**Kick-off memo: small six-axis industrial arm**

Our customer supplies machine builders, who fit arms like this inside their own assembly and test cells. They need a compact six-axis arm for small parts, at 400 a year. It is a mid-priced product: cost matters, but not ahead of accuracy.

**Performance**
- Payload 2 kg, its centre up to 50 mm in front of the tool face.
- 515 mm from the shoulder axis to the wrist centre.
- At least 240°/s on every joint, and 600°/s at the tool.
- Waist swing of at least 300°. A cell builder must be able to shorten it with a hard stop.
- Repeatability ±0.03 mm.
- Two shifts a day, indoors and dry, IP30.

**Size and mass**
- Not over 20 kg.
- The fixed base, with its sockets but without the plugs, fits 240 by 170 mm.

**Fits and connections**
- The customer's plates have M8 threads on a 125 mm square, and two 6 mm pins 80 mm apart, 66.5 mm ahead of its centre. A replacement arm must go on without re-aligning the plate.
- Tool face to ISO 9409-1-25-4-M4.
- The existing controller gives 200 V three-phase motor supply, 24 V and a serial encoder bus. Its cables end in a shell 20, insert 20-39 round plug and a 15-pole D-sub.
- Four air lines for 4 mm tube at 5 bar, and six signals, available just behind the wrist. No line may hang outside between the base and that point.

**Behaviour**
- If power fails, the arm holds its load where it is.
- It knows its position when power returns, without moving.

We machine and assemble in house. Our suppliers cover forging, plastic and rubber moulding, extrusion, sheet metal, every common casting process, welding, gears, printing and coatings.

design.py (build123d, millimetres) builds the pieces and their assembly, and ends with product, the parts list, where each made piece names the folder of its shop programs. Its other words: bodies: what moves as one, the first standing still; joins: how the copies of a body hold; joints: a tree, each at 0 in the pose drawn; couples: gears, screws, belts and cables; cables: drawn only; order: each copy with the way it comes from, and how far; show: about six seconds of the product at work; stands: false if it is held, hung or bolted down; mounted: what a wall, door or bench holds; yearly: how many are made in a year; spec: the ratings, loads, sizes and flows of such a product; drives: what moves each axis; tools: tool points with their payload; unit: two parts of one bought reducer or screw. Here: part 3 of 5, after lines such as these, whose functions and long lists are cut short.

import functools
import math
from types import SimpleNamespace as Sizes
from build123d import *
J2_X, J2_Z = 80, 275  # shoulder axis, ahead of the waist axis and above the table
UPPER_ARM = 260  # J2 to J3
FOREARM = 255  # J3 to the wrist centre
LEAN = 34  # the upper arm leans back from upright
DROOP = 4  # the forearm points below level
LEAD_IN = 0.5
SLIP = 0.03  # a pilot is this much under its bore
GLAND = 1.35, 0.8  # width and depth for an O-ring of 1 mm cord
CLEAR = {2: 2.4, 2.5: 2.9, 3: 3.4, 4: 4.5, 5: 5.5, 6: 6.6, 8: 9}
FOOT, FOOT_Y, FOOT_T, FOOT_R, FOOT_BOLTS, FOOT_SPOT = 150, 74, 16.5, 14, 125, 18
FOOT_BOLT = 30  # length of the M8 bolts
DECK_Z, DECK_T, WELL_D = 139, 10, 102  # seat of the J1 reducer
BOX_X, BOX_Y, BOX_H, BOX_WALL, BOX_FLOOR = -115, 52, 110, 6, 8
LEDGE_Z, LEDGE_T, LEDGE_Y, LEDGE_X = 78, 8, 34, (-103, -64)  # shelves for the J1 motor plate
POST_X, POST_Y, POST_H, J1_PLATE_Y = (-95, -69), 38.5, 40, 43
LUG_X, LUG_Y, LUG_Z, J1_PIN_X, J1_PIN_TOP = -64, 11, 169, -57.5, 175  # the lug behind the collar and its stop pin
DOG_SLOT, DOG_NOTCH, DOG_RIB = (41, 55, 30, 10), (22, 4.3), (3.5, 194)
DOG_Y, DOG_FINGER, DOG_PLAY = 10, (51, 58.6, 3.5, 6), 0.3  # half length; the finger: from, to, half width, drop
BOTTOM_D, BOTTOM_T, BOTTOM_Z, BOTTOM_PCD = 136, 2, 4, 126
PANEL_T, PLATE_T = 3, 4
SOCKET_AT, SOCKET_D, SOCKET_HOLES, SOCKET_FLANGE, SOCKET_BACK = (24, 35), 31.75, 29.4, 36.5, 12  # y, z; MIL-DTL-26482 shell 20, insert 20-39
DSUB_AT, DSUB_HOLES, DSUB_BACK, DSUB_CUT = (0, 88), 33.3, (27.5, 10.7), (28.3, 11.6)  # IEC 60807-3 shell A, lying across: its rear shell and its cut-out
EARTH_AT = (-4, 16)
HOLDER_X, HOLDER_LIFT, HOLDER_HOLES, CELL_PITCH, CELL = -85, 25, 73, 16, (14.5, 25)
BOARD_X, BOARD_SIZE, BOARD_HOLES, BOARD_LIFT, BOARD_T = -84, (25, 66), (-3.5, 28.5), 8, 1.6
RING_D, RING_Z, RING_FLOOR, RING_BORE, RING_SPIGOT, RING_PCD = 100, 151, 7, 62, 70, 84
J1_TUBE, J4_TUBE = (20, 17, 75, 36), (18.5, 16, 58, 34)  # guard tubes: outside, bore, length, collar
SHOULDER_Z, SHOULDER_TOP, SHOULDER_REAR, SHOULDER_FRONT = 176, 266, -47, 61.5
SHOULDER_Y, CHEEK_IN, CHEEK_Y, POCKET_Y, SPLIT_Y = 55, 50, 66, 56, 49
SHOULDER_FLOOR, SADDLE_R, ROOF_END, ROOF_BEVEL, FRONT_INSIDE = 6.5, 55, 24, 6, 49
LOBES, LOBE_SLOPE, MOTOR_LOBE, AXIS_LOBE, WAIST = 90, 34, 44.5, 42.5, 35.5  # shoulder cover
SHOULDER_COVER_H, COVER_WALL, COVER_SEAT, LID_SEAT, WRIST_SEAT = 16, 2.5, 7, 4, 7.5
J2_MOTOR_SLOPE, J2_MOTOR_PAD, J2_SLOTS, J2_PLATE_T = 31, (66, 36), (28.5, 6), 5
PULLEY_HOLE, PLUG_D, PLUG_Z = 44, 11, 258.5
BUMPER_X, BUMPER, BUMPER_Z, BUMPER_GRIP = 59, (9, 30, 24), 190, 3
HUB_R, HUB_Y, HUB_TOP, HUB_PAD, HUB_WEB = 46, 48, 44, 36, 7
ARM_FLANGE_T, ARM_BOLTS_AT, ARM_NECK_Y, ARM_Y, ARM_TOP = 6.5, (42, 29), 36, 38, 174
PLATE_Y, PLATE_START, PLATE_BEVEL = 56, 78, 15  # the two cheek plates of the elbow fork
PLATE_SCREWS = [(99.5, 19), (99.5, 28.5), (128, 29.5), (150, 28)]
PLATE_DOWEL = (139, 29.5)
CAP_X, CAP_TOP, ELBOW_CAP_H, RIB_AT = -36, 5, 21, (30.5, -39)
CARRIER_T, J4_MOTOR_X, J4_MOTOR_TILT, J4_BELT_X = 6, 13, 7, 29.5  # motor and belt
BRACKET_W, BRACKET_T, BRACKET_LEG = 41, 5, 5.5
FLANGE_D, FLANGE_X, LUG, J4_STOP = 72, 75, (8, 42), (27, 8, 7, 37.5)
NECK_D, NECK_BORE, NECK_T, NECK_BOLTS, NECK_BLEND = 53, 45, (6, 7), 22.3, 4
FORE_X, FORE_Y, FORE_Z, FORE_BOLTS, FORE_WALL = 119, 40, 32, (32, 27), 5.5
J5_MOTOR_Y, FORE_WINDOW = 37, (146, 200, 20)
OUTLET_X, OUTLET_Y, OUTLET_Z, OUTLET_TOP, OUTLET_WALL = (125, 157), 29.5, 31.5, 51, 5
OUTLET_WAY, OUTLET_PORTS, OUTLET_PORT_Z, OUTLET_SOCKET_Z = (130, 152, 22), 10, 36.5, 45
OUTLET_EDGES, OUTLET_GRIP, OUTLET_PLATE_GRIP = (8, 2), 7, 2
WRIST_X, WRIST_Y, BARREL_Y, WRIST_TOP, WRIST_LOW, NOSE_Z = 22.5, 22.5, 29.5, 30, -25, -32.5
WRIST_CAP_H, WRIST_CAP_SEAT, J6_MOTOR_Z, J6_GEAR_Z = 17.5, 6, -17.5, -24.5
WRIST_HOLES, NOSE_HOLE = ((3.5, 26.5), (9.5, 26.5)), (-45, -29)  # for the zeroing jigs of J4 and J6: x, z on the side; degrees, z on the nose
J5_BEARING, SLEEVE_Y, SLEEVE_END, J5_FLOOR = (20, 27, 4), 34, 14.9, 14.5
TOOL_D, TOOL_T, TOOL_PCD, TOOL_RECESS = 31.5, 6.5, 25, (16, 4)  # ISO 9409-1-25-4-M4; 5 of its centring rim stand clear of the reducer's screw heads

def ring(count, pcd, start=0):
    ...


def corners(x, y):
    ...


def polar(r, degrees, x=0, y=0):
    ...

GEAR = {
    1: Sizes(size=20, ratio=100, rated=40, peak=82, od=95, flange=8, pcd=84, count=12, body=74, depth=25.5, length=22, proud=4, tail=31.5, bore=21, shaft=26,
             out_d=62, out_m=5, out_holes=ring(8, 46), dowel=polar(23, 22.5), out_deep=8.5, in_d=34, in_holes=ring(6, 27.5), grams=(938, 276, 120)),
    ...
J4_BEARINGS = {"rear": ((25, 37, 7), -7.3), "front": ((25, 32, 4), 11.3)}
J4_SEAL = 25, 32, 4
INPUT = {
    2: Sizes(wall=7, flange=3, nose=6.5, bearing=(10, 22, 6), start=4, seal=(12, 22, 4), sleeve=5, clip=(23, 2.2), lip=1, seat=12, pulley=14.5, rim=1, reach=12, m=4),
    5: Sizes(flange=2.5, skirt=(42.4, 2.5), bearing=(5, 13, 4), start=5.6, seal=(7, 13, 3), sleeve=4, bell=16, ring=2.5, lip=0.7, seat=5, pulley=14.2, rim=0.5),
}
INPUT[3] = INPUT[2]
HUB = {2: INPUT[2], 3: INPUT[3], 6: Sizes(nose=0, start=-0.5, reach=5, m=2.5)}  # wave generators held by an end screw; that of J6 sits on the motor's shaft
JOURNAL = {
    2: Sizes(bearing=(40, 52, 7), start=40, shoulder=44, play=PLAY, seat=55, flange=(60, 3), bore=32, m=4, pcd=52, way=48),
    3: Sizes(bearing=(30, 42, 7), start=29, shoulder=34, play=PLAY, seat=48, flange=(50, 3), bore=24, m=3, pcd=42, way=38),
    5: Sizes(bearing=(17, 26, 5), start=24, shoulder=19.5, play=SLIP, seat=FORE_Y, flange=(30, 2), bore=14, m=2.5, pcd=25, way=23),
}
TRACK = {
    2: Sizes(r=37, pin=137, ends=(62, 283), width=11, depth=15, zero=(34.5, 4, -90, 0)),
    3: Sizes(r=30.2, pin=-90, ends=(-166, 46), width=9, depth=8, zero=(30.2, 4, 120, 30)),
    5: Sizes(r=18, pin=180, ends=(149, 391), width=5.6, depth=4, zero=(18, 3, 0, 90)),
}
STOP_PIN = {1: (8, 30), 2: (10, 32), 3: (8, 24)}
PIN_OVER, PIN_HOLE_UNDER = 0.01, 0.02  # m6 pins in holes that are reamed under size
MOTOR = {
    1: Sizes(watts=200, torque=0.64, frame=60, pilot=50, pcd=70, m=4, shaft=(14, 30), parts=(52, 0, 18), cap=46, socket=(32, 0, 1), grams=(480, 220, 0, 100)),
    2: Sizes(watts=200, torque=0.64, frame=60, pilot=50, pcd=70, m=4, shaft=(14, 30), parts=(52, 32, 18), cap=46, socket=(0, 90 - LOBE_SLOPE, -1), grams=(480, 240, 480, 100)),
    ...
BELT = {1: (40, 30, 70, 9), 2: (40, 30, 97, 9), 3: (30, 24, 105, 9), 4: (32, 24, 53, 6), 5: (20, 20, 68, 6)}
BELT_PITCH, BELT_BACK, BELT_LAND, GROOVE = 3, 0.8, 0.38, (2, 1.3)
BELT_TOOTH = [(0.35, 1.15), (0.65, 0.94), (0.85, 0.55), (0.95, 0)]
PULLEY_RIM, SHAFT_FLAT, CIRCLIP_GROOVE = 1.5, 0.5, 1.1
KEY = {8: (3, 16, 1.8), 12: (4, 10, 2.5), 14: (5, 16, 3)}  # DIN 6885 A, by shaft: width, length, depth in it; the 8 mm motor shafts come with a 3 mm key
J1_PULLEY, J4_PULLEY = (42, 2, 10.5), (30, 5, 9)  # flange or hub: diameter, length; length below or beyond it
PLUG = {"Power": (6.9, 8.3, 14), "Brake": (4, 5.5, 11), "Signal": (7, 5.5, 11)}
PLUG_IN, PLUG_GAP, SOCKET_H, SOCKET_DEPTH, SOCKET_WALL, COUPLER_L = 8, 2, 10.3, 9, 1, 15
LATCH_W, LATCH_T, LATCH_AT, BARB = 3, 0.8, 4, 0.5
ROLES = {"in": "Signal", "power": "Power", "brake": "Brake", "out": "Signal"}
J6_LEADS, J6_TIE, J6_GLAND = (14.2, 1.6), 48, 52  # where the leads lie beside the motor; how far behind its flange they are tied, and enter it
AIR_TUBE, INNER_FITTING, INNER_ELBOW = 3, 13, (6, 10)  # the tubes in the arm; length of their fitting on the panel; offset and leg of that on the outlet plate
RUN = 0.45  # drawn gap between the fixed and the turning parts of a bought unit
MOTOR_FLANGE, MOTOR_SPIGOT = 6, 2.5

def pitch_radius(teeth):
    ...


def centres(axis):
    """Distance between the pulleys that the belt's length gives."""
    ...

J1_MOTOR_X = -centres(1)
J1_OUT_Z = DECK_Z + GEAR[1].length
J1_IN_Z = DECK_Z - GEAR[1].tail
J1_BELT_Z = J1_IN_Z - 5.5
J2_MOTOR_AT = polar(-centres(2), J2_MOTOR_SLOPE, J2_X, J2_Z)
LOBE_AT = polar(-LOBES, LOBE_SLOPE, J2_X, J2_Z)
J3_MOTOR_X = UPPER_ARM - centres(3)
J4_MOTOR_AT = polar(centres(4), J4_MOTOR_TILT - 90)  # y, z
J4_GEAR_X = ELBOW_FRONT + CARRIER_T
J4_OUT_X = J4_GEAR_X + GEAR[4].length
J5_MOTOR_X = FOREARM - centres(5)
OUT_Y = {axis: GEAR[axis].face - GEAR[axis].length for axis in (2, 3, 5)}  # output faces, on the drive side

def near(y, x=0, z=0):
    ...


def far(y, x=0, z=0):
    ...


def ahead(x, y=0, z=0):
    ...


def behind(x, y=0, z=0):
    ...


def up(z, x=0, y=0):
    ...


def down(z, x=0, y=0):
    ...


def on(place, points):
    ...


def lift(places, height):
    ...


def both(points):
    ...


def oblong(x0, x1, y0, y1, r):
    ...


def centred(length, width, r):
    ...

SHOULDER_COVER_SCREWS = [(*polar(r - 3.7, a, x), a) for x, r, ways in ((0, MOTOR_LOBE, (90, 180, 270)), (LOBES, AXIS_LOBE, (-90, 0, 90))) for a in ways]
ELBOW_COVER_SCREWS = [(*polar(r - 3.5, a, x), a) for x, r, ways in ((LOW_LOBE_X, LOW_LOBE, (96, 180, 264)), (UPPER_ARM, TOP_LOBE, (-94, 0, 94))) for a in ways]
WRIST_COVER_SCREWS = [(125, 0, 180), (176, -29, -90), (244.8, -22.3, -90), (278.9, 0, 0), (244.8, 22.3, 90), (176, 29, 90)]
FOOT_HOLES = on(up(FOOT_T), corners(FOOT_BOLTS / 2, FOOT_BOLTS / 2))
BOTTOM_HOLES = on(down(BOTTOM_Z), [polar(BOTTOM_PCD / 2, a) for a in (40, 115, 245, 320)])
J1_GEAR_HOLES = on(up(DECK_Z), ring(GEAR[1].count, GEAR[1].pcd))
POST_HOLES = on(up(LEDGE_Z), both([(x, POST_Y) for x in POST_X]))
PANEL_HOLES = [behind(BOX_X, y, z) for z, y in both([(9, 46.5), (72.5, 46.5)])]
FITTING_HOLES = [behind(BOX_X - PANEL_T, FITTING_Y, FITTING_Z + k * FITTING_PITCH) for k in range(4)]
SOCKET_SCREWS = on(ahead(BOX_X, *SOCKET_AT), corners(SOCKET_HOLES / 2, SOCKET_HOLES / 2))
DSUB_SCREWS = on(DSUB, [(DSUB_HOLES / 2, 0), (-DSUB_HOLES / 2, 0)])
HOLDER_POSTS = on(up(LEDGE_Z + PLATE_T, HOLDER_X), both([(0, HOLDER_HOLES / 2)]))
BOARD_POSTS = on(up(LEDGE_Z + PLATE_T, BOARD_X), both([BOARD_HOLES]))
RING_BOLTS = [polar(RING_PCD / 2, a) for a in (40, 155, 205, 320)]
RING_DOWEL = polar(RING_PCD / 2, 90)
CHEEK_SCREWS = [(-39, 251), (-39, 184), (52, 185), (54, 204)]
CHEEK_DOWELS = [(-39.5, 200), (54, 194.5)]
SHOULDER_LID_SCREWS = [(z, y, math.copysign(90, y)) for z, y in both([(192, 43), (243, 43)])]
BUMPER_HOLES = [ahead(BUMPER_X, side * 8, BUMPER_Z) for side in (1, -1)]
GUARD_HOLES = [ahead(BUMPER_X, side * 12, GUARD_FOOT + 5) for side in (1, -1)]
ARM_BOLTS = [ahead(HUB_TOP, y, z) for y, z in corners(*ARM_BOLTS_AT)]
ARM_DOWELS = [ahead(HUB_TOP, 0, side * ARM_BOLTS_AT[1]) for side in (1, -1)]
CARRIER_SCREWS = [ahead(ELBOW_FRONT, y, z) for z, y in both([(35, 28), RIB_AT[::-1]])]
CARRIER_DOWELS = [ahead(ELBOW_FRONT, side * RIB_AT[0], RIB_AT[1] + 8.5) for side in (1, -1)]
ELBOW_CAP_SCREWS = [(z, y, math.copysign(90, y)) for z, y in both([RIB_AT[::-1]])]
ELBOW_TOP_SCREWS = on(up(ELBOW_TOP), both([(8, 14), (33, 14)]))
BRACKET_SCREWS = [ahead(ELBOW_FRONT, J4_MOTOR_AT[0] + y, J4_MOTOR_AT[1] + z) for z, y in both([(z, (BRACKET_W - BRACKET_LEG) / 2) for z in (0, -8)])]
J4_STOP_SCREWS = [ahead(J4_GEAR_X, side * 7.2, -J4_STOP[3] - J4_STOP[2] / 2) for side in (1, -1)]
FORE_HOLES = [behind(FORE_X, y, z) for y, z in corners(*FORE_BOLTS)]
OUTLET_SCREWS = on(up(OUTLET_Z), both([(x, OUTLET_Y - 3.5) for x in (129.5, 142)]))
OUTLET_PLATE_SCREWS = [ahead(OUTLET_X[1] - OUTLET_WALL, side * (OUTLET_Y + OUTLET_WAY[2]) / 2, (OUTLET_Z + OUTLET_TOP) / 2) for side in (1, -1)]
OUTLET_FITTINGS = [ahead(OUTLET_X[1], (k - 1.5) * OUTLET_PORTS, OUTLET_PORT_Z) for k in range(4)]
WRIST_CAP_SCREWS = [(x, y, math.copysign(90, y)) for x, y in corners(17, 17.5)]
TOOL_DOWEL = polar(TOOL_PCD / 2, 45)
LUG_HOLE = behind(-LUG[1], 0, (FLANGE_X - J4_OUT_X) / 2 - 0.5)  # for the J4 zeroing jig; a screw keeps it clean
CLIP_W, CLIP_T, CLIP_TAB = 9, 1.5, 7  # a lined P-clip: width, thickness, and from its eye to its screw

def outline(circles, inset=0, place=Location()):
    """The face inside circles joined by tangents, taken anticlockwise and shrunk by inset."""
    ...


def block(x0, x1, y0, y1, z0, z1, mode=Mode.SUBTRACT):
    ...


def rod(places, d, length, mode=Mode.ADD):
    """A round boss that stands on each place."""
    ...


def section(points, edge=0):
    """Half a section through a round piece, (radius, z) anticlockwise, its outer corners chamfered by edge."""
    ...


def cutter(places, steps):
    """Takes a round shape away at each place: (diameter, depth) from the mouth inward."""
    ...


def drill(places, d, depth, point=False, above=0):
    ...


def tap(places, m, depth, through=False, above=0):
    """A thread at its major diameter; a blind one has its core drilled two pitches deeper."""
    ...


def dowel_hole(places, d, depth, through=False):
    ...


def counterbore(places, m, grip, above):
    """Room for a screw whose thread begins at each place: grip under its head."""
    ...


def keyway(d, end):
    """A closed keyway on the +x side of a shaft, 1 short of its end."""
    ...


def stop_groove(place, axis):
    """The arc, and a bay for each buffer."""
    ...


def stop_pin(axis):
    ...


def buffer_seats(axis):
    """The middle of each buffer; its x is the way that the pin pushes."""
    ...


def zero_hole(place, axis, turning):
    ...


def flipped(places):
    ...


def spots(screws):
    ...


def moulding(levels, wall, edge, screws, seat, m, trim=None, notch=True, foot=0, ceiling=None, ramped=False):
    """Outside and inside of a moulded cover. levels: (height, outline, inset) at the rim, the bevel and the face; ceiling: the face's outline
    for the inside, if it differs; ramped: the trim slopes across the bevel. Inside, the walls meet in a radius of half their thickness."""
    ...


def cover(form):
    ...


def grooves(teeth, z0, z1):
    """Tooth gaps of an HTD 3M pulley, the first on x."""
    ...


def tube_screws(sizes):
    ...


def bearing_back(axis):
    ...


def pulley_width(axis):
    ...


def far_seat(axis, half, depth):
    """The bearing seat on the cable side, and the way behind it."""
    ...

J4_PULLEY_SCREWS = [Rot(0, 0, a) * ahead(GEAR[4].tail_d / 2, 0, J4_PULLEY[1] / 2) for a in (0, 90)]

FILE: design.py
# ---------------------------------------------------------------- wrist
def make_wrist_housing():
    motor, gear, spigot, pocket = MOTOR[6], GEAR[6], J5_BEARING[0] / 2, GEAR[5].od / 2 + 0.5
    with BuildPart() as wrist:
        block(-WRIST_X, WRIST_X, -WRIST_Y, WRIST_Y, WRIST_LOW, WRIST_TOP, Mode.ADD)
        rod([far(-BARREL_Y)], 2 * WRIST_X - 0.4, 2 * BARREL_Y)
        rod([up(NOSE_Z)], 2 * WRIST_Y - 0.2, WRIST_LOW - NOSE_Z)
        extrude(outline(oblong(-14, 14, -13, 19, 5.2), 0, up(J6_MOTOR_Z)), WRIST_TOP - J6_MOTOR_Z, mode=Mode.SUBTRACT)
        with BuildSketch(Plane.XY):  # the pocket for the bearing sleeve, round the spigot that carries the bearing and the flexspline
            Polygon((0, -BARREL_Y), (pocket, -BARREL_Y), (pocket, -J5_FLOOR), (spigot + 1, -J5_FLOOR), (spigot + 1, -SLEEVE_END), (spigot, -SLEEVE_END),
                    (spigot, LEAD_IN - OUT_Y[5]), (spigot - LEAD_IN, -OUT_Y[5]), (0, -OUT_Y[5]), align=None)
        revolve(axis=Axis.Y, mode=Mode.SUBTRACT)
        drill([near(OUT_Y[5])], GEAR[5].boss[2], 3)
        tap(on(near(OUT_Y[5]), GEAR[5].out_holes), GEAR[5].out_m, 5.8)
        far_seat(5, BARREL_Y, BARREL_Y / 2)
        stop_groove(far(BARREL_Y), 5)
        dowel_hole(zero_hole(far(BARREL_Y), 5, True), TRACK[5].zero[1], 4)
        cutter([down(NOSE_Z)], [(gear.od + 0.6, 0), (gear.od + SLIP, 0.3), (gear.od + SLIP, J6_GEAR_Z - NOSE_Z)])
        drill([down(J6_GEAR_Z)], motor.pilot + SLIP, J6_MOTOR_Z - J6_GEAR_Z)
        counterbore(on(down(J6_MOTOR_Z), ring(4, motor.pcd, 45)), motor.m, 4, 3)
        tap(on(down(J6_GEAR_Z), gear.holes), gear.m, 5.2)
        tap(on(up(WRIST_TOP), spots(WRIST_CAP_SCREWS)), 2.5, 5)
        drill(on(near(WRIST_Y), WRIST_HOLES), 1.6, 3, point=True)
        drill([Rot(0, 0, NOSE_HOLE[0]) * ahead(WRIST_Y, 0, NOSE_HOLE[1])], 2.2, 2)
    return wrist.part


@functools.cache
def wrist_cap_form():
    rim = oblong(-WRIST_X, WRIST_X, -WRIST_Y, WRIST_Y, 4)
    face = oblong(4 - WRIST_X, WRIST_X - 4, 4 - WRIST_Y, WRIST_Y - 4, 4)
    return moulding([(0, rim, 0), (WRIST_CAP_H - 7, rim, 0.4), (WRIST_CAP_H, face, 0)], 2, 5, WRIST_CAP_SCREWS, WRIST_CAP_SEAT, 2.5)


def make_wrist_cap():
    return cover(wrist_cap_form())


def tool_flange_section():
    """From the reducer's output face; the tool face looks toward +z."""
    recess, depth = TOOL_RECESS
    return section([(0, -1), (5 - SLIP / 2, -1), (5 - SLIP / 2, 0), (TOOL_D / 2, 0), (TOOL_D / 2, TOOL_T), (recess / 2, TOOL_T), (recess / 2, TOOL_T - depth), (0, TOOL_T - depth)], 0.3)


def make_tool_flange():
    with BuildPart() as flange:
        revolve(tool_flange_section(), Axis.Z)
        tap(on(up(TOOL_T), ring(4, TOOL_PCD)), 4, TOOL_T, through=True)
        dowel_hole(on(up(TOOL_T), [TOOL_DOWEL]), 4, TOOL_T, through=True)
        counterbore(on(up(0), GEAR[6].out_holes), 2.5, 3, TOOL_T - 3)
    return flange.part


# ---------------------------------------------------------------- motors: from the flange face, the shaft toward +z
def turned(points, edge=0):
    with BuildPart() as part:
        revolve(section(points, edge), Axis.Z)
    return part.part


def hexagon(place, flats, height, mode=Mode.ADD):
    extrude(Face(Wire.make_polygon(ring(6, flats / math.cos(math.radians(30)))).moved(place)), height, place.z_axis.direction, mode=mode)


def motor_frame(motor, z0, z1):
    """A square body whose corners leave room for the flange screws."""
    half, cut = motor.frame / 2, 0.27 * motor.frame
    extrude(Face(Wire.make_polygon([(*polar(a, 90 * k, *polar(b, 90 * k + 90)), z0) for k in range(4) for a, b in ((half, cut - half), (half, half - cut))])), z1 - z0, (0, 0, 1))


def plug_plan(kind, place):
    """One corner is cut as a key."""
    x, y = (size / 2 for size in PLUG[kind][:2])
    return Face(Wire.make_polygon([(x, y), (-x, y), (-x, -y), (x - 1.2, -y), (x, 1.2 - y)]).moved(place))


@functools.cache
def make_cable_plug(kind):
    """From its socket's mouth. The latch lies over the socket's wall and hooks behind a catch there."""
    _, high, length = PLUG[kind]
    end, wall, tip = length - PLUG_IN, high / 2 + SOCKET_WALL + 0.05, -LATCH_AT - 2
    arm = wall + BARB
    latch = [(high / 2, end), (high / 2, end - 1.2), (arm, end - 1.2), (arm, -LATCH_AT), (wall, -LATCH_AT), (wall, -LATCH_AT - 0.6), (arm, tip), (arm + LATCH_T, tip), (arm + LATCH_T, end)]
    with BuildPart() as plug:
        extrude(plug_plan(kind, up(-PLUG_IN)), length, (0, 0, 1))
        extrude(Face(Wire.make_polygon([(-LATCH_W / 2, y, z) for y, z in latch])), LATCH_W, (1, 0, 0))
    return plug.part


def plug_seats(mouth, kinds):
    """A row of plugs, their latches in line."""
    edges = [sum(PLUG[kind][0] + PLUG_GAP for kind in kinds[:k]) for k in range(len(kinds) + 1)]
    return [mouth * Pos((a + b - edges[-1]) / 2, (SOCKET_H - PLUG[kind][1]) / 2 - SOCKET_WALL) for kind, a, b in zip(kinds, edges, edges[1:])]


def socket_block(mouth, kinds, depth):
    with Locations(mouth):
        Box(sum(PLUG[kind][0] + PLUG_GAP for kind in kinds), SOCKET_H, depth, align=(Align.CENTER, Align.CENTER, Align.MAX))
    for kind, seat in zip(kinds, plug_seats(mouth, kinds)):
        top = PLUG[kind][1] / 2 + SOCKET_WALL
        catch = Wire.make_polygon([(-LATCH_W / 2, y, z) for y, z in ((top, -1), (top, -LATCH_AT), (top + BARB, -LATCH_AT), (top + BARB, 1 - LATCH_AT))])
        extrude(Face(catch.moved(seat)), LATCH_W, seat.x_axis.direction)
        extrude(plug_plan(kind, seat), PLUG_IN, -seat.z_axis.direction, mode=Mode.SUBTRACT)


def make_coupler(kind):
    """An in-line socket, from the screw in the lug at its back."""
    with BuildPart() as coupler:
        socket_block(COUPLER_MOUTH, [kind], COUPLER_L)
        extrude(outline(oblong(-3.5, 3.5, -6, 3.5, 1)), CLIP_T)
        drill([up(CLIP_T)], CLEAR[3], CLIP_T)
    return coupler.part


COUPLER_MOUTH = near(COUPLER_L + 3.5, 0, SOCKET_H / 2)


def motor_socket(motor):
    """The mouth of its socket block and the plugs that it takes; they lie flat along the case."""
    at, turn, _ = motor.socket
    face = ahead(motor.frame / 2 - SOCKET_WALL, 0, -at) if at else down(-sum(motor.parts))
    return face * Rot(0, 0, turn) * near(SOCKET_DEPTH / 2, 0, SOCKET_H / 2), [ROLES[role] for role in roles(motor)]


def roles(motor):
    return [role for role in ROLES if role != "brake" or motor.parts[1]][::motor.socket[2]]


def make_motor_stator(axis):
    motor = MOTOR[axis]
    half, length, holes = motor.frame / 2, motor.parts[0], on(up(0), ring(4, motor.pcd, 45))
    with BuildPart() as stator:
        extrude(outline(oblong(-half, half, -half, half, 0.13 * motor.frame), 0, up(-MOTOR_FLANGE)), MOTOR_FLANGE)
        motor_frame(motor, -length, -MOTOR_FLANGE)
        rod([up(0)], motor.pilot, MOTOR_SPIGOT)
        if motor.socket and motor.socket[0]:
            socket_block(*motor_socket(motor), SOCKET_DEPTH)
        drill([up(MOTOR_SPIGOT)], motor.shaft[0] + 2 + 2 * RUN, length + MOTOR_SPIGOT)
        drill([up(-9)], half + 2 * RUN, length - 16)
        drill(holes, CLEAR[motor.m] if motor.frame == 60 else motor.m, MOTOR_FLANGE)
    return stator.part


def make_motor_rotor(axis):
    motor = MOTOR[axis]
    (d, tip), (stator, brake, _) = motor.shaft, motor.parts
    shoulder = J6_MOTOR_Z - J6_GEAR_Z + HUB[6].start if axis == 6 else MOTOR_SPIGOT
    with BuildPart() as rotor:
        rod([up(shoulder)], d, tip - shoulder)
        rod([down(shoulder)], d + 2, shoulder + stator + brake + 5)
        rod([down(-10)], motor.frame / 2, stator - 18)  # magnets
        if brake:
            rod([down(-stator - 4)], 0.7 * motor.frame, 2)  # brake disc
        rod([down(-stator - brake - 5)], 0.6 * motor.cap, 1)  # code disc
        if d in KEY:
            keyway(d, tip)
        else:
            block(d / 2 - SHAFT_FLAT, d, -d, d, max(shoulder + 0.5, tip - 14), tip)
        if axis == 6:
            drill([up(tip)], HUB[6].m, 6)
    return rotor.part


def make_motor_brake(axis):
    motor = MOTOR[axis]
    stator, brake, _ = motor.parts
    with BuildPart() as part:
        motor_frame(motor, -stator - brake, -stator)
        drill([up(-stator)], motor.shaft[0] + 2 + 2 * RUN, brake)
        drill([up(RUN - stator - 4)], 0.7 * motor.frame + 2, 2 + 2 * RUN)
    return part.part


def make_motor_encoder(axis):
    motor = MOTOR[axis]
    front = up(-sum(motor.parts[:2]))
    with BuildPart() as encoder:
        rod(flipped([front]), motor.cap, motor.parts[2])
        chamfer(encoder.edges().group_by(Axis.Z)[0], 1)
        if not motor.socket:
            block(8, J6_LEADS[0] + 2.5, -4.5, 4.5, -J6_GLAND, 1 - sum(motor.parts), Mode.ADD)
        elif not motor.socket[0]:
            socket_block(*motor_socket(motor), SOCKET_DEPTH)
        drill([front], 0.6 * motor.cap + 2, 8)
    return encoder.part


# ---------------------------------------------------------------- reducers: from the seat, the output toward +z
def make_j1_gear_housing():  # the bearings and seals inside this unit are left out
    gear = GEAR[1]
    eye, body, rim, out, top = gear.shaft / 2 + RUN, gear.body / 2, gear.od / 2, gear.out_d / 2 + RUN, gear.length - gear.proud
    with BuildPart() as housing:
        revolve(section([(eye, -gear.depth), (body, -gear.depth), (body, 0), (rim, 0), (rim, gear.flange), (body, gear.flange), (body, top), (out, top), (out, 2), (eye, 2)], 0.4), Axis.Z)
        drill(on(up(gear.flange), ring(gear.count, gear.pcd)), 3.5, gear.flange)
    return housing.part


def make_j1_gear_output():
    gear = GEAR[1]
    eye, rim = gear.shaft / 2 + RUN, gear.out_d / 2
    with BuildPart() as output:
        revolve(section([(eye, 2.3), (rim, 2.3), (rim, gear.length), (eye + 2, gear.length), (eye + 2, gear.length - 1), (eye, gear.length - 1)], 0.3), Axis.Z)
        drill(on(up(gear.length), gear.out_holes), gear.out_m, gear.out_deep)
        drill(on(up(gear.length), [gear.dowel]), 4, 6)
    return output.part


def make_j1_gear_input():
    gear = GEAR[1]
    low, eye, shaft, end = J1_IN_Z - DECK_Z, gear.bore / 2, gear.shaft / 2, gear.in_d / 2
    with BuildPart() as part:
        revolve(section([(eye, low), (end, low), (end, -gear.depth - 0.4), (shaft, -gear.depth - 0.4), (shaft, gear.length - 2), (eye, gear.length - 2)]), Axis.Z)
        drill(on(down(low), gear.in_holes), 3, 4.5)
    return part.part


def race(gear):
    """Middle and half diagonal of the crossed rollers' track, and the underside of the seal above it."""
    lip = gear.length - 2 - gear.race / 6
    low = gear.length - gear.race
    return gear.out_d / 2 + RUN / 2, (low + lip) / 2, 0.4 * (lip - low), lip

def make_gear_housing(axis):
    """Circular spline and outer race."""
    gear = GEAR[axis]
    r, z, size, lip = race(gear)
    rim, top, spline, out, low = gear.od / 2, gear.length - 2, gear.cup / 2 + RUN, gear.out_d / 2 + RUN, gear.length - gear.race - RUN
    if axis == 4:  # closed behind by the input's bearing and seal
        ((_, outside, _), start), seal, pilot = J4_BEARINGS["rear"], J4_SEAL[1] / 2, (gear.pilot - SLIP) / 2
        rear = [(spline, 0), (outside / 2, 0), (outside / 2, start), (seal, start), (seal, -gear.spigot), (pilot - LEAD_IN, -gear.spigot), (pilot, LEAD_IN - gear.spigot), (pilot, 0)]
    elif axis == 6:
        rear = [(spline, 0)]
    else:
        inner = gear.o_ring / 2 - 0.15
        rear = [(spline, gear.spigot + 0.3), (gear.pilot / 2, gear.spigot + 0.3), (gear.pilot / 2, 0), (inner, 0), (inner, GLAND[1]), (inner + GLAND[0], GLAND[1]), (inner + GLAND[0], 0)]
    nose = [(rim, gear.nose), (TOOL_D / 2 + RUN, gear.nose), (TOOL_D / 2 + RUN, top)] if axis == 6 else [(rim, top)]
    track = [(out, z + size - RUN / 2), (r + size, z), (out, z - size + RUN / 2)]
    with BuildPart() as housing:
        revolve(section([*rear, (rim, 0), *nose, (out + 0.8, top), (out + 0.8, lip), (out, lip), *track, (out, low), (spline, low)]), Axis.Z)
        chamfer([e for e in housing.edges().filter_by(GeomType.CIRCLE) if e.radius > rim - 0.01], 0.3)
        drill(on(down(0), [(x, -y) for x, y in gear.holes]), *((CLEAR[gear.m], gear.nose) if axis == 6 else (gear.m, gear.deep)))
    return housing.part


def make_gear_output(axis):
    """Flexspline and inner race."""
    gear = GEAR[axis]
    r, z, size, _ = race(gear)
    rim, cup, low = gear.out_d / 2, gear.cup / 2, gear.length - gear.race
    middle = [(0, gear.length), (0, low)]
    if axis == 4:
        (_, outside, width), start = J4_BEARINGS["front"]
        seat, seal = outside / 2, gear.length - J4_SEAL[2]
        middle = [(seat, gear.length), (seat, seal), (seat - 0.8, seal), (seat - 0.8, start + width), (seat, start + width), (seat, start), (seat + 1.5, start), (seat + 1.5, low)]
    track = [(rim, z - size + RUN / 2), (r - size, z), (rim, z + size - RUN / 2)]
    with BuildPart() as output:
        revolve(section([(cup - 0.5, gear.mouth), (cup, gear.mouth), (cup, low), (rim, low), *track, (rim, gear.length - 0.3), (rim - 0.3, gear.length), *middle, (cup - 0.5, low)]), Axis.Z)
        drill(on(up(gear.length), gear.out_holes), gear.out_m, gear.out_deep)
        if axis == 6:
            drill([up(gear.length)], 10, 1.3)
    return output.part


def make_gear_rollers(axis):
    r, z, size, _ = race(GEAR[axis])
    return turned([(r, z - size), (r + size, z), (r, z + size), (r - size, z)])


def make_gear_seal(axis):
    gear = GEAR[axis]
    lip, top, out = race(gear)[3], gear.length - 2, gear.out_d / 2 + RUN + 0.8
    return turned([(gear.out_d / 2 + RUN, lip), (out, lip), (out, top), (gear.out_d / 2 + 0.1, top)])


def make_wave_generator(axis):
    gear = GEAR[axis]
    rim, eye = gear.cup / 2 - 0.5 - RUN, gear.shaft / 2
    if axis == 4:
        (rear, back), (_, front) = J4_BEARINGS.values()
        low, high, tail, step, end = gear.mouth, gear.mouth + gear.teeth, gear.tail_d / 2, sum(J4_PULLEY[1:]) - gear.tail, gear.length - 1
        return turned([(gear.bore / 2, -gear.tail), (tail, -gear.tail), (tail, step), (eye, step), (eye, back + rear[2]), (eye + 1, back + rear[2]), (eye + 1, low), (rim, low),
                       (rim, high), (eye + 1, high), (eye + 1, front), (eye, front), (eye, end), (gear.bore / 2, end)], 0.3)
    cap = HUB[axis]
    hub, low, top = eye + 1.2, gear.mouth, cap.reach + 0.3
    dish = [(hub, cap.nose + 0.5), (cap.bearing[1] / 2 + 2.5, cap.nose + 0.5), (cap.bearing[1] / 2 + 2.5, low)] if cap.nose else [(hub, low)]  # round the cap's nose
    high = min(low + gear.teeth, top - 0.3)
    with BuildPart() as generator:
        revolve(section([(0, cap.start), (hub, cap.start), *dish, (rim, low), (rim, high), (rim - 2.5, high), (rim - 2.5, top), (0, top)]), Axis.Z)
        with BuildSketch() as seat:
            Circle(eye + 0.01)
            with Locations((2 * eye - SHAFT_FLAT + 0.01, 0)):
                Rectangle(2 * eye, 4 * eye, mode=Mode.SUBTRACT)
        extrude(seat.sketch, top, mode=Mode.SUBTRACT)
        drill([up(cap.start + 0.8)], gear.shaft + 0.02, 0.8)
    return generator.part


def make_j5_circular_spline():
    gear = GEAR[5]
    with BuildPart() as spline:
        revolve(section([(gear.cup / 2 + RUN, gear.mouth), (gear.od / 2, gear.mouth), (gear.od / 2, 0), (gear.cup / 2 + RUN, 0)], 0.2), Axis.Z)
        drill(on(up(0), gear.holes), CLEAR[gear.m], -gear.mouth)
    return spline.part


def make_j5_flexspline():
    gear = GEAR[5]
    cup, boss, eye, low = gear.cup / 2, gear.boss[0] / 2, gear.boss[2] / 2, gear.length - gear.boss[1]
    with BuildPart() as spline:
        revolve(section([(cup - 0.5, gear.mouth), (cup, gear.mouth), (cup, low + 0.5), (boss, low + 0.5), (boss, gear.length), (eye, gear.length), (eye, low), (cup - 0.5, low)]), Axis.Z)
        drill(on(up(gear.length), gear.out_holes), CLEAR[gear.out_m], gear.boss[1])
    return spline.part


J5_HUB = up(GEAR[5].hub[1] / 2)  # the plane of its set screws


def make_j5_wave_generator():
    gear = GEAR[5]
    rim, eye, (hub, length) = gear.cup / 2 - 0.5 - RUN, gear.shaft / 2, gear.hub
    with BuildPart() as generator:
        revolve(section([(eye, gear.mouth), (rim, gear.mouth), (rim, 0), (hub / 2, 0), (hub / 2, length), (eye, length)]), Axis.Z)
        drill([J5_HUB * ahead(hub / 2), J5_HUB * far(hub / 2)], 2, hub / 2)
    return generator.part


def make_o_ring(bore):
    with BuildPart() as part:
        Torus(bore / 2 + 0.5, 0.5)
    return part.part


def make_inner_ring(bore, outside, width):
    edge = (bore + 0.32 * (outside - bore)) / 2
    return turned([(bore / 2, 0.15), (bore / 2 + 0.15, 0), (edge, 0), (edge, width), (bore / 2 + 0.15, width), (bore / 2, width - 0.15)])


def make_outer_ring(bore, outside, width):
    edge = (bore + 0.32 * (outside - bore) + 0.5) / 2
    return turned([(edge, 0), (outside / 2 - 0.3, 0), (outside / 2, 0.3), (outside / 2, width - 0.3), (outside / 2 - 0.3, width), (edge, width)])


def make_circlip(axis):
    outside, band = INPUT[axis].clip
    with BuildPart() as clip:
        revolve(section([(outside / 2 - band, 0), (outside / 2, 0), (outside / 2, 1), (outside / 2 - band, 1)]), Axis.Z)
        block(-band, band, -outside, 0, 0, 1)
    return clip.part


def make_shaft_seal(bore, outside, width):
    """Its open side and its lip look toward +z."""
    lip, rim = bore / 2 - 0.1, outside / 2 + 0.1
    return turned([(lip + 0.7, 0), (rim - 0.4, 0), (rim, 0.4), (rim, width), (rim - 1, width), (rim - 1, 1), (lip + 1.3, 1), (lip + 1.1, width - 0.5), (lip + 0.4, width - 0.5),
                   (lip, width - 1)])


# ---------------------------------------------------------------- belts and pulleys
def belt_slant(axis):
    return math.asin((pitch_radius(BELT[axis][0]) - pitch_radius(BELT[axis][1])) / centres(axis))


def belt_point(axis, s, h):
    """The point that lies s along the loop, clockwise from the top of the reducer's pulley, and h outside the pitch line."""
    r1, r2, span, a = pitch_radius(BELT[axis][0]), pitch_radius(BELT[axis][1]), centres(axis), belt_slant(axis)
    run, wrap = span * math.cos(a), r2 * (math.pi - 2 * a)
    if s < run:
        return (r1 + h) * math.sin(a) + s * math.cos(a), (r1 + h) * math.cos(a) - s * math.sin(a)
    if s < run + wrap:
        return polar(r2 + h, 90 - math.degrees(a + (s - run) / r2), span)
    s -= run + wrap
    if s < run:
        return span + (r2 + h) * math.sin(a) - s * math.cos(a), -(r2 + h) * math.cos(a) - s * math.sin(a)
    return polar(r1 + h, math.degrees(a - (s - run) / r1) - 90)


def make_belt(axis):
    driven, driver, teeth, width = BELT[axis]
    tooth = [(-u, depth) for u, depth in BELT_TOOTH[::-1]] + BELT_TOOTH
    inside = [(*belt_point(axis, (k + 0.5) * BELT_PITCH + u, -BELT_LAND - depth), -width / 2) for k in range(teeth) for u, depth in tooth]
    back = outline([(0, 0, pitch_radius(driven) + BELT_BACK), (centres(axis), 0, pitch_radius(driver) + BELT_BACK)], 0, up(-width / 2))
    with BuildPart() as belt:
        extrude(Face(back.outer_wire(), [Wire.make_polygon(inside)]), width, (0, 0, 1))
    return belt.part


def make_pulley(teeth, width, bore, rim=0):
    """Its middle on z = 0, set screws on x and y. With a rim it is plain, and the belt slides on from the end; else it has two flanges."""
    tips, half = pitch_radius(teeth) - BELT_LAND, width / 2 + (rim or PULLEY_RIM)
    face = half if rim else half - 1
    with BuildPart() as pulley:
        rod([up(-half)], 2 * tips, 2 * half)
        grooves(teeth, -face, face)
        if not rim:
            rod([up(face), down(-face)], 2 * tips + 4, 1)
        drill([up(half)], bore, 2 * half)
        if bore in KEY:
            wide, _, deep = KEY[bore]
            block(0, bore / 2 - deep + wide + 0.2, -wide / 2, wide / 2, -half, half)
        drill([ahead(tips + 1), far(tips + 1)], 3, tips + 1)
    return pulley.part


@functools.cache
def make_key(d):
    wide, length, _ = KEY[d]
    with BuildPart() as key:
        extrude(outline([(side * (length - wide) / 2, 0, wide / 2) for side in (-1, 1)]), wide)
    return key.part


# ---------------------------------------------------------------- fasteners: from the face that bears on the work
CAP_HEAD = {2: (3.8, 1.5), 2.5: (4.5, 2), 3: (5.5, 2.5), 4: (7, 3), 5: (8.5, 4), 6: (10, 5), 8: (13, 6)}  # ISO 4762: head, key
BUTTON_HEAD = {2.5: (4.7, 1.4, 1.5), 3: (5.7, 1.65, 2), 4: (7.6, 2.2, 2.5)}  # ISO 7380: head, height, key
WASHER = {2.5: (2.7, 6, 0.5), 3: (3.2, 7, 0.5), 4: (4.3, 9, 0.8), 5: (5.3, 10, 1), 6: (6.4, 12, 1.6), 8: (8.4, 16, 1.6)}  # ISO 7089
END_WASHER = {2.5: (2.7, 8, 0.8), 4: (4.3, 12, 1)}  # DIN 9021
LOCK_WASHER, STAR_WASHER = (8.1, 14.8, 2), (4.3, 8, 0.5)  # DIN 127, DIN 6798, drawn flat
TERMINAL = 0.8, 14, 1.6  # ring terminal: thickness, length from the stud, height of the wire


def shank(m, length):
    return [(0, -length), (0.38 * m, -length), (m / 2, 0.12 * m - length), (m / 2, 0)]


@functools.cache
def make_cap_screw(m, length):
    head, key = CAP_HEAD[m]
    with BuildPart() as screw:
        revolve(section([*shank(m, length), (head / 2, 0), (head / 2, 0.9 * m), (head / 2 - 0.1 * m, m), (0, m)]), Axis.Z)
        hexagon(down(m), key, 0.55 * m, Mode.SUBTRACT)
    return screw.part


@functools.cache
def make_button_screw(m, length):
    head, height, key = BUTTON_HEAD[m]
    with BuildPart() as screw:
        revolve(section([*shank(m, length), (head / 2, 0), (head / 2, 0.15 * height), (0.41 * head, 0.6 * height), (0.22 * head, height), (0, height)]), Axis.Z)
        hexagon(down(height), key, 0.65 * height, Mode.SUBTRACT)
    return screw.part


@functools.cache
def make_set_screw(m, length):
    with BuildPart() as screw:
        revolve(section([*shank(m, length), (0, 0)]), Axis.Z)
        hexagon(down(0), m / 2, m / 2, Mode.SUBTRACT)
    return screw.part


@functools.cache
def make_washer(bore, outside, thick):
    return turned([(bore / 2, 0), (outside / 2, 0), (outside / 2, thick), (bore / 2, thick)])


@functools.cache
def make_dowel(d, length):
    return turned([(0, 0), (d / 2, 0), (d / 2, length), (0, length)], 0.1 * d)


def make_stop_pin(axis):
    d, length = STOP_PIN[axis]
    return make_dowel(d + PIN_OVER, length)


@functools.cache
def make_nut(m, flats, height):
    with BuildPart() as nut:
        hexagon(up(0), flats, height)
        drill([up(height)], m, height)
    return nut.part


@functools.cache
def make_standoff(m, flats, length, stud):
    with BuildPart() as post:
        hexagon(up(0), flats, length)
        revolve(section([*shank(m, stud), (0, 0)]), Axis.Z)
        drill([up(length)], m, min(2 * m, length - 1))
    return post.part


@functools.cache
def make_jack_post():
    with BuildPart() as post:
        hexagon(up(0), 4.75, 5)
        revolve(section([*shank(3, 5), (0, 0)]), Axis.Z)
        drill([up(5)], 2.85, 4)  # 4-40 UNC
    return post.part


# ---------------------------------------------------------------- fittings
@functools.cache
def make_panel_fitting():
    with BuildPart() as fitting:
        revolve(section([(1, -7), (2.5, -7), (2.5, 0), (3.5, 0), (3.5, 8), (2.05, 8), (2.05, 2), (1, 2)], 0.3), Axis.Z)
        hexagon(up(0), 8, 2)
        drill([up(2)], 2, 2)
    return fitting.part


@functools.cache
def make_outlet_fitting():
    with BuildPart() as fitting:
        revolve(section([(0, -9), (2.5, -9), (2.5, 0), (3.5, 0), (3.5, 11), (0, 11)], 0.3), Axis.Z)
        hexagon(up(0), 8, 4)
        cutter([up(11)], [(4.1, 0), (4.1, 8), (2, 8), (2, 20)])
    return fitting.part


@functools.cache
def make_inner_fitting():
    """The nut of a panel fitting; its collet grips the tube."""
    with BuildPart() as fitting:
        hexagon(up(0), 8, 5)
        rod([up(0)], 7, INNER_FITTING)
        cutter([up(INNER_FITTING)], [(AIR_TUBE, 0), (AIR_TUBE, 7), (2, 7), (2, INNER_FITTING - 4.5), (5, INNER_FITTING - 4.5), (5, INNER_FITTING)])
    return fitting.part


ELBOW_MOUTH = ahead(INNER_ELBOW[1], 0, INNER_ELBOW[0])


@functools.cache
def make_inner_elbow():
    """The nut of an outlet fitting; its collet grips the tube."""
    offset, leg = INNER_ELBOW
    with BuildPart() as fitting:
        block(-3.6, 3.6, -3.6, 3.6, 0, offset + 3.6, Mode.ADD)
        rod([ahead(0, 0, offset)], 6.8, leg)
        cutter([down(0)], [(5, 0), (5, 4.5), (2, 4.5), (2, offset + 1.2)])
        cutter([ELBOW_MOUTH], [(AIR_TUBE, 0), (AIR_TUBE, 7), (1.8, 7), (1.8, leg)])
    return fitting.part


def make_signal_socket():
    """It goes in from behind, with its lead on it."""
    with BuildPart() as socket:
        revolve(section([(0, -7), (3, -7), (3, 6), (0, 6)], 0.4), Axis.Z)
        extrude(outline(centred(6.6, 9, 1), 0, down(-OUTLET_WALL)), 1.2)
        drill(on(up(6), ring(6, 3.4)), 0.8, 4)
        block(-0.5, 0.5, 2.4, 4, 4, 6)  # keyway
    return socket.part


def make_robot_socket():
    """From the panel's inner face. The robot is the load, so it has the pins; the two for earth are thicker and longer, and make first."""
    floor, mouth = 4, 14
    contacts = [(0, 0), *ring(7, 7.8), *ring(13, 15), *ring(18, 22)]
    with BuildPart() as socket:
        extrude(outline(centred(SOCKET_FLANGE, SOCKET_FLANGE, 3), 0, down(0)), 2)
        rod([down(0)], SOCKET_D - 3, SOCKET_BACK)
        rod([up(0)], SOCKET_D, mouth)
        drill([up(mouth)], SOCKET_D - 5, mouth - floor)
        block(-1, 1, SOCKET_D / 2 - 3, SOCKET_D / 2 - 1.2, floor, mouth)  # keyway
        rod(on(up(floor), contacts[:-2]), 1, 5.5)
        rod(on(up(floor), contacts[-2:]), 1.6, 7)
        drill(on(up(0), corners(SOCKET_HOLES / 2, SOCKET_HOLES / 2)), CLEAR[3], 2)
    return socket.part


def make_dsub_socket():
    with BuildPart() as socket:
        extrude(outline(oblong(-19.6, 19.6, -6.25, 6.25, 1)), 1)
        extrude(outline(centred(*DSUB_BACK, 2), 0, up(-7)), 7)
        extrude(outline([(-9.2, -1.5, 2.4), (9.2, -1.5, 2.4), (9.9, 1.5, 2.4), (-9.9, 1.5, 2.4)], 0, up(1)), 6)
        drill([up(1, side * DSUB_HOLES / 2) for side in (1, -1)], 3.1, 1)
    return socket.part


def make_cell_holder():
    """Lies under the box lid, the cells on top."""
    (d, length), wide = CELL, 2 * CELL_PITCH + 0.5
    with BuildPart() as holder:
        block(-length / 2 - 1.2, length / 2 + 1.2, -wide, wide, 0, 1.5 + 0.75 * d, Mode.ADD)
        extrude(outline(oblong(-4, 4, -HOLDER_HOLES / 2 - 3.8, HOLDER_HOLES / 2 + 3.8, 2)), 2)
        rod(CELL_PLACES, d, length, Mode.SUBTRACT)
        drill([up(2, 0, side * HOLDER_HOLES / 2) for side in (1, -1)], CLEAR[3], 2)
    return holder.part


CELL_PLACES = [ahead(-CELL[1] / 2, (k - 1.5) * CELL_PITCH, 1.5 + CELL[0] / 2) for k in range(4)]


@functools.cache
def make_cell():
    d, length = CELL
    return turned([(0, 0), (d / 2, 0), (d / 2, length - 1), (2.2, length - 1), (2.2, length), (0, length)], 0.3)


@functools.cache
def make_harness_clip(eye):
    """From under its screw."""
    middle = ahead(-CLIP_W / 2, -eye / 2 - CLIP_TAB, eye / 2 + CLIP_T)
    with BuildPart() as clip:
        rod([middle], eye + 2 * CLIP_T, CLIP_W)
        block(-CLIP_W / 2, CLIP_W / 2, -eye / 2 - CLIP_TAB, 0, 0, CLIP_T, Mode.ADD)
        rod([up(0)], CLIP_W, CLIP_T)
        rod([middle], eye, CLIP_W, Mode.SUBTRACT)
        drill([up(CLIP_T)], CLEAR[4], CLIP_T)
    return clip.part


def make_cable_tie():
    """Round the J6 encoder and its two leads."""
    (x, y), r = J6_LEADS, MOTOR[6].cap / 2
    loop = [(0, 0, r), (x, -y, y), (x, y, y)]
    with BuildPart() as tie:
        extrude(outline(loop, -1), 2.5)
        block(-2, 2, -r - 3.5, -r, -0.5, 3, Mode.ADD)
        extrude(outline(loop), 2.5, mode=Mode.SUBTRACT)
    return tie.part


@functools.cache
def make_plug():
    return turned([(0, -1), (PLUG_D / 2 - 1, -1), (PLUG_D / 2 - 1, -5), (PLUG_D / 2 + 0.15, -5), (PLUG_D / 2 + 0.15, 0), (0, 0)], 0.3)


def make_cable_bush():
    size = JOURNAL[5]
    seat, tip = size.bore / 2 + 0.15, size.start - size.seat - size.flange[1]
    return turned([(seat - 1.15, tip), (seat + 0.3, tip), (seat, tip + 0.8), (seat, 0), (seat + 2.6, 0), (seat + 2.6, 0.8), (seat - 1.15, 0.8)], 0.3)


@functools.cache
def make_ring_terminal():
    thick, length, height = TERMINAL
    with BuildPart() as terminal:
        extrude(outline([(0, 0, 4), (7, 0, 1.2)]), thick)
        rod([ahead(6, 0, height)], 2 * height - 0.2, length - 6)
        drill([up(thick)], 4.3, thick)
        drill([ahead(length, 0, height)], 1.6, 5)
    return terminal.part


# ---------------------------------------------------------------- where everything stands
TABLE = up(FOOT_BOLT - FOOT_T - WASHER[8][2] - LOCK_WASHER[2])  # the face that the foot stands on; its bolts reach below it
ARM = Pos(J2_X, 0, J2_Z) * Rot(0, -90 - LEAN, 0)
FORE = ARM * Pos(UPPER_ARM, 0, 0) * Rot(0, 90 + LEAN + DROOP, 0)
WRIST = FORE * Pos(FOREARM, 0, 0)
LINKS = ["base", "shoulder", "upper arm", "elbow", "forearm", "wrist", "flange"]
FRAME = dict(zip(LINKS, (Location(), Location(), ARM, FORE, FORE, WRIST, WRIST)))
SEAT = {1: up(DECK_Z), 2: far(-GEAR[2].face, J2_X, J2_Z), 3: ARM * far(-GEAR[3].face, UPPER_ARM), 4: FORE * ahead(J4_GEAR_X),
        5: FORE * far(-GEAR[5].face, FOREARM), 6: WRIST * down(J6_GEAR_Z)}
OUTPUT = {**SEAT, 2: ARM * far(-GEAR[2].face), 3: FORE * far(-GEAR[3].face)}
FAR_SIDE = {2: far(0, J2_X, J2_Z), 3: ARM * far(0, UPPER_ARM) * Rot(0, 0, 45), 5: FORE * far(0, FOREARM) * Rot(0, 0, 45)}
ABOUT = Rot(0, 0, 180)
MOTOR_AT = {1: up(LEDGE_Z, J1_MOTOR_X) * ABOUT, 2: near(GEAR[2].face - J2_PLATE_T, *J2_MOTOR_AT), 3: ARM * near(GEAR[3].face, J3_MOTOR_X) * ABOUT,
            4: FORE * ahead(J4_MOTOR_X, *J4_MOTOR_AT) * ABOUT, 5: FORE * near(J5_MOTOR_Y, J5_MOTOR_X) * ABOUT, 6: WRIST * down(J6_MOTOR_Z) * Rot(0, 0, -90)}
BELT_AT = {1: up(J1_BELT_Z) * ABOUT, 4: FORE * ahead(J4_BELT_X) * Rot(0, 0, J4_MOTOR_TILT),
           **{n: SEAT[n] * up(-INPUT[n].pulley - pulley_width(n) / 2) * Rot(0, 0, 180 - J2_MOTOR_SLOPE * (n == 2)) for n in INPUT}}


def clocked(place, like):
    """The place, turned about its z until its x is that of another."""
    return Plane(place.position, like.x_axis.direction, place.z_axis.direction).location


def meshed(n):
    """Both pulleys of a belt, turned so that their gaps take its teeth."""
    a, span, r1, r2 = belt_slant(n), centres(n), pitch_radius(BELT[n][0]), pitch_radius(BELT[n][1])
    return (BELT_AT[n] * Rot(0, 0, 90 + math.degrees(BELT_PITCH / 2 / r1 - a)),
            BELT_AT[n] * Pos(span, 0, 0) * Rot(0, 0, 90 * (n != 4) + math.degrees((span * math.cos(a) % BELT_PITCH - BELT_PITCH / 2) / r2 - a)))


DRIVEN, DRIVER = ({n: meshed(n)[k] for n in BELT} for k in (0, 1))
ROTOR_AT = {6: MOTOR_AT[6], **{n: clocked(MOTOR_AT[n], DRIVER[n]) for n in BELT}}
INPUT_AT = {6: clocked(SEAT[6], MOTOR_AT[6]), **{n: clocked(SEAT[n], DRIVEN[n]) for n in BELT}}
J1_PULLEY_AT, J4_PULLEY_AT = INPUT_AT[1] * up(J1_IN_Z - DECK_Z), INPUT_AT[4] * up(-GEAR[4].tail)
HOLDER = up(LEDGE_Z + PLATE_T + WASHER[3][2] + HOLDER_LIFT, HOLDER_X)
SHOULDER_COVERS = [near(CHEEK_Y, *LOBE_AT) * Rot(0, 0, LOBE_SLOPE), far(CHEEK_Y, *LOBE_AT) * Rot(0, 0, -LOBE_SLOPE)]
ELBOW_COVERS = [ARM * near(PLATE_Y), ARM * far(PLATE_Y)]
WRIST_COVERS = [FORE * near(FORE_Y), FORE * far(FORE_Y)]
SIGNAL_SOCKET = FORE * ahead(OUTLET_X[1], 0, OUTLET_SOCKET_Z)
J4_SEALS = [SEAT[4] * up(-GEAR[4].spigot), SEAT[4] * down(GEAR[4].length)]
J5_CLAMP = SEAT[5] * up(GEAR[5].length - GEAR[5].boss[1])
EARTH = behind(BOX_X - PANEL_T, *EARTH_AT)
EARTH_INSIDE = EARTH * down(-PANEL_T - STAR_WASHER[2])  # where the ring terminal lies
J1_TUBE_AT, J4_TUBE_AT = up(J1_OUT_Z + RING_FLOOR), FORE * ahead(FLANGE_X + 2)


def within(frame, places):
    return [frame * place for place in places]


def input_bearings(n):
    return [SEAT[n] * up(bearing_back(n)), SEAT[n] * up(INPUT[n].start - INPUT[n].bearing[2] * (n != 5))]


def pulley_screws(key, body, place, d, screw="Set screw M3x3"):
    """One set screw on the key or the flat, and one square to it."""
    top = d / 2 - KEY[d][2] + KEY[d][0] if d in KEY else d / 2 - SHAFT_FLAT
    SETS[f"{key} first"] = (screw, body, [place * ahead(top + 3)])
    SETS[f"{key} second"] = (screw, body, [place * far(d / 2 + 3)])


def motor_holes(n):
    return on(MOTOR_AT[n], ring(4, MOTOR[n].pcd, 45))


def cover_screws(place, screws, seat):
    return on(place * up(seat), spots(screws))


J2_PLATE_SCREWS = on(near(POCKET_Y, *J2_MOTOR_AT), corners(*J2_SLOTS))
POST_TOP = PLATE_T + WASHER[4][2] + POST_H

# Each set of small parts: the piece, the body that carries it, its places
SETS = {
    "foot washers": ("Washer M8", "base", FOOT_HOLES),
    "foot lock washers": ("Lock washer M8", "base", lift(FOOT_HOLES, WASHER[8][2])),
    "foot": ("Foot bolt", "base", lift(FOOT_HOLES, WASHER[8][2] + LOCK_WASHER[2])),
    "bottom plate": ("Button screw M3x8", "base", lift(BOTTOM_HOLES, BOTTOM_T)),
    "panel": ("Button screw M3x8", "base", lift(PANEL_HOLES, PANEL_T)),
    "robot socket": ("Button screw M3x5", "base", lift(SOCKET_SCREWS, 2)),
    "D-sub": ("Jack post", "base", lift(DSUB_SCREWS, 1)),
    "holder washers": ("Washer M3", "base", HOLDER_POSTS),
    "holder posts": ("Holder post", "base", lift(HOLDER_POSTS, WASHER[3][2])),
    "holder": ("Button screw M3x6", "base", lift(HOLDER_POSTS, WASHER[3][2] + HOLDER_LIFT + 2)),
    "panel fittings": ("Panel fitting", "base", FITTING_HOLES),
    "inner fittings": ("Inner fitting", "base", lift(flipped(FITTING_HOLES), PANEL_T)),
    "earth": ("Button screw M4x10", "base", [EARTH]),
    "earth washer": ("Star washer M4", "base", lift([EARTH_INSIDE], -STAR_WASHER[2])),
    "earth terminal": ("Ring terminal", "base", [EARTH_INSIDE]),
    "earth nut": ("Nut M4", "base", lift([EARTH_INSIDE], TERMINAL[0])),
    "cells": ("Backup cell", "base", within(HOLDER, CELL_PLACES)),
    "post washers": ("Washer M4", "base", lift(POST_HOLES, PLATE_T)),
    "posts": ("Lid post", "base", lift(POST_HOLES, PLATE_T + WASHER[4][2])),
    "box lid": ("Button screw M4x10", "base", lift(POST_HOLES, POST_TOP + LID_SEAT)),
    "board posts": ("Board post", "base", BOARD_POSTS),
    "board": ("Screw M3x6", "base", lift(BOARD_POSTS, BOARD_LIFT + BOARD_T)),
    "J1 gear": ("Screw M3x14", "base", lift(J1_GEAR_HOLES, GEAR[1].flange)),
    "J1 pulley": ("Screw M3x14", "J1 input", lift(flipped(on(J1_PULLEY_AT, GEAR[1].in_holes)), J1_PULLEY[2])),
    "J1 motor": ("Screw M4x10", "base", lift(flipped(motor_holes(1)), MOTOR_FLANGE)),
    "J1 dowel": ("Dowel 4x12", "shoulder", on(up(J1_OUT_Z - 6), [GEAR[1].dowel])),
    "J1 output": ("Screw M5x14", "shoulder", on(J1_TUBE_AT, GEAR[1].out_holes)),
    "J1 tube": ("Button screw M3x6", "shoulder", on(J1_TUBE_AT * up(2), tube_screws(J1_TUBE))),
    "ring dowel": ("Dowel 4x12", "shoulder", on(up(SHOULDER_Z - 6), [RING_DOWEL])),
    "shoulder": ("Screw M6x16", "shoulder", on(up(SHOULDER_Z + SHOULDER_FLOOR), RING_BOLTS)),
    "plugs": ("Access plug", "shoulder", on(up(PLUG_Z), RING_BOLTS[1:3])),
    "J1 stop pin": ("J1 stop pin", "base", [up(J1_PIN_TOP - STOP_PIN[1][1], J1_PIN_X)]),
    "J1 buffers": ("J1 buffer", "shoulder", [down(SHOULDER_Z + DOG_SLOT[3], sum(DOG_SLOT[:2]) / 2, side * (DOG_SLOT[2] + DOG_Y) / 2) * Rot(0, 0, 90) for side in (1, -1)]),
    "J2 stop": ("Button screw M4x10", "shoulder", lift(BUMPER_HOLES, BUMPER_GRIP)),
    "guard": ("Button screw M3x12", "shoulder", GUARD_HOLES),
    "J2 stop pin": ("J2 stop pin", "shoulder", on(far(HUB_Y - TRACK[2].depth + 0.5, J2_X, J2_Z), [stop_pin(2)])),
    "J2 buffers": ("J2 buffer", "upper arm", within(ARM * far(HUB_Y - TRACK[2].depth), buffer_seats(2))),
    "J3 stop pin": ("J3 stop pin", "elbow", on(FORE * far(ARM_Y + TRACK[3].depth - 0.5 - STOP_PIN[3][1]), [stop_pin(3)])),
    "J3 buffers": ("J3 buffer", "upper arm", flipped(within(ARM * far(ARM_Y + TRACK[3].depth, UPPER_ARM), buffer_seats(3)))),
    "J5 stop": ("Screw M5x14", "forearm", on(FORE * far(FORE_Y, FOREARM), [stop_pin(5)])),
    "J2 motor": ("Screw M4x10", "shoulder", lift(flipped(motor_holes(2)), MOTOR_FLANGE)),
    "J2 plate washers": ("Washer M4", "shoulder", J2_PLATE_SCREWS),
    "J2 plate": ("Screw M4x12", "shoulder", lift(J2_PLATE_SCREWS, WASHER[4][2])),
    "cheek dowels": ("Dowel 4x12", "shoulder", [far(SPLIT_Y - 6, *at) for at in CHEEK_DOWELS]),
    "shoulder cheek": ("Screw M4x10", "shoulder", [far(SPLIT_Y + 3, *at) for at in CHEEK_SCREWS]),
    "shoulder lid": ("Screw M3x10", "shoulder", cover_screws(behind(SHOULDER_REAR), SHOULDER_LID_SCREWS, LID_SEAT)),
    "arm dowels": ("Dowel 5x10", "upper arm", within(ARM, lift(ARM_DOWELS, -6))),
    "arm washers": ("Washer M6", "upper arm", within(ARM, lift(ARM_BOLTS, ARM_FLANGE_T))),
    "arm": ("Screw M6x20", "upper arm", within(ARM, lift(ARM_BOLTS, ARM_FLANGE_T + WASHER[6][2]))),
    "J3 motor washers": ("Washer M4", "upper arm", lift(motor_holes(3), INPUT[3].wall)),
    "J3 motor": ("Screw M4x12", "upper arm", lift(motor_holes(3), INPUT[3].wall + WASHER[4][2])),
    "J4 gear": ("Screw M3x12", "elbow", lift(flipped(on(SEAT[4], GEAR[4].holes)), CARRIER_T)),
    "J4 pulley": ("Set screw M3x4", "J4 input", within(J4_PULLEY_AT, lift(J4_PULLEY_SCREWS, 4))),
    "J4 motor": ("Screw M4x10", "elbow", lift(motor_holes(4), BRACKET_T)),
    "J4 bracket": ("Screw M3x12", "elbow", within(FORE, lift(BRACKET_SCREWS, CARRIER_T))),
    "J4 stop": ("Screw M3x10", "elbow", within(FORE, lift(J4_STOP_SCREWS, 5))),
    "carrier dowels": ("Dowel 3x10", "elbow", within(FORE, lift(CARRIER_DOWELS, -5))),
    "carrier": ("Screw M4x10", "elbow", within(FORE, lift(CARRIER_SCREWS, 3))),
    "elbow cap": ("Screw M3x10", "elbow", cover_screws(FORE * behind(CAP_X), ELBOW_CAP_SCREWS, LID_SEAT)),
    "elbow top": ("Button screw M3x5", "elbow", within(FORE, ELBOW_TOP_SCREWS)),
    "J4 output": ("Screw M3x8", "forearm", on(SEAT[4] * up(GEAR[4].length + 3.5), GEAR[4].out_holes)),
    "J4 tube": ("Button screw M3x6", "forearm", on(J4_TUBE_AT * up(2), tube_screws(J4_TUBE))),
    "neck": ("Screw M5x14", "forearm", on(FORE * ahead(FLANGE_X + NECK_T[0]), corners(NECK_BOLTS, NECK_BOLTS))),
    "forearm": ("Screw M5x16", "forearm", within(FORE, lift(FORE_HOLES, NECK_T[1]))),
    "J5 motor washers": ("Washer M2.5", "forearm", lift(motor_holes(5), FORE_Y - J5_MOTOR_Y)),
    "J5 motor": ("Screw M2.5x8", "forearm", lift(motor_holes(5), FORE_Y - J5_MOTOR_Y + WASHER[2.5][2])),
    "outlet": ("Screw M2.5x12", "forearm", within(FORE, lift(OUTLET_SCREWS, OUTLET_GRIP))),
    "outlet plate": ("Screw M2.5x6", "forearm", within(FORE, lift(OUTLET_PLATE_SCREWS, OUTLET_PLATE_GRIP))),

    "outlet fittings": ("Outlet fitting", "forearm", within(FORE, OUTLET_FITTINGS)),
    "inner elbows": ("Inner elbow", "forearm", within(FORE, lift(flipped(OUTLET_FITTINGS), OUTLET_WALL))),
    "lug": ("Button screw M3x5", "forearm", [FORE * ahead(J4_OUT_X) * LUG_HOLE]),
    "J5 cap": ("Screw M2.5x20", "forearm", on(SEAT[5] * down(GEAR[5].mouth - INPUT[5].flange), GEAR[5].holes)),
    "J5 output": ("Screw M2x10", "wrist", on(J5_CLAMP * down(-INPUT[5].ring), GEAR[5].out_holes)),
    "J6 motor": ("Screw M2.5x8", "wrist", lift(motor_holes(6), 4)),
    "J6 gear": ("Screw M2.5x30", "wrist", on(SEAT[6] * up(GEAR[6].nose), GEAR[6].holes)),
    "wrist cap": ("Screw M2.5x10", "wrist", cover_screws(WRIST * up(WRIST_TOP), WRIST_CAP_SCREWS, WRIST_CAP_SEAT)),
    "J6 output": ("Screw M2.5x6", "flange", on(SEAT[6] * up(GEAR[6].length + 3), GEAR[6].out_holes)),
}
for k, (side, face) in enumerate((("near", near), ("far", far))):
    SETS[f"{side} shoulder cover"] = ("Screw M3x12", "shoulder", cover_screws(SHOULDER_COVERS[k], SHOULDER_COVER_SCREWS, COVER_SEAT))
    SETS[f"{side} elbow cover"] = ("Screw M3x12", "upper arm", cover_screws(ELBOW_COVERS[k], ELBOW_COVER_SCREWS, COVER_SEAT))
    SETS[f"{side} wrist cover"] = ("Screw M2.5x12", "forearm", cover_screws(WRIST_COVERS[k], WRIST_COVER_SCREWS, WRIST_SEAT))
    SETS[f"{side} plate dowels"] = ("Dowel 4x12", "upper arm", [ARM * face(ARM_Y - 6, *at) for at in both([PLATE_DOWEL])])
    SETS[f"{side} plate"] = ("Screw M4x20", "upper arm", [ARM * face(ARM_Y + 12, *at) for at in both(PLATE_SCREWS)])
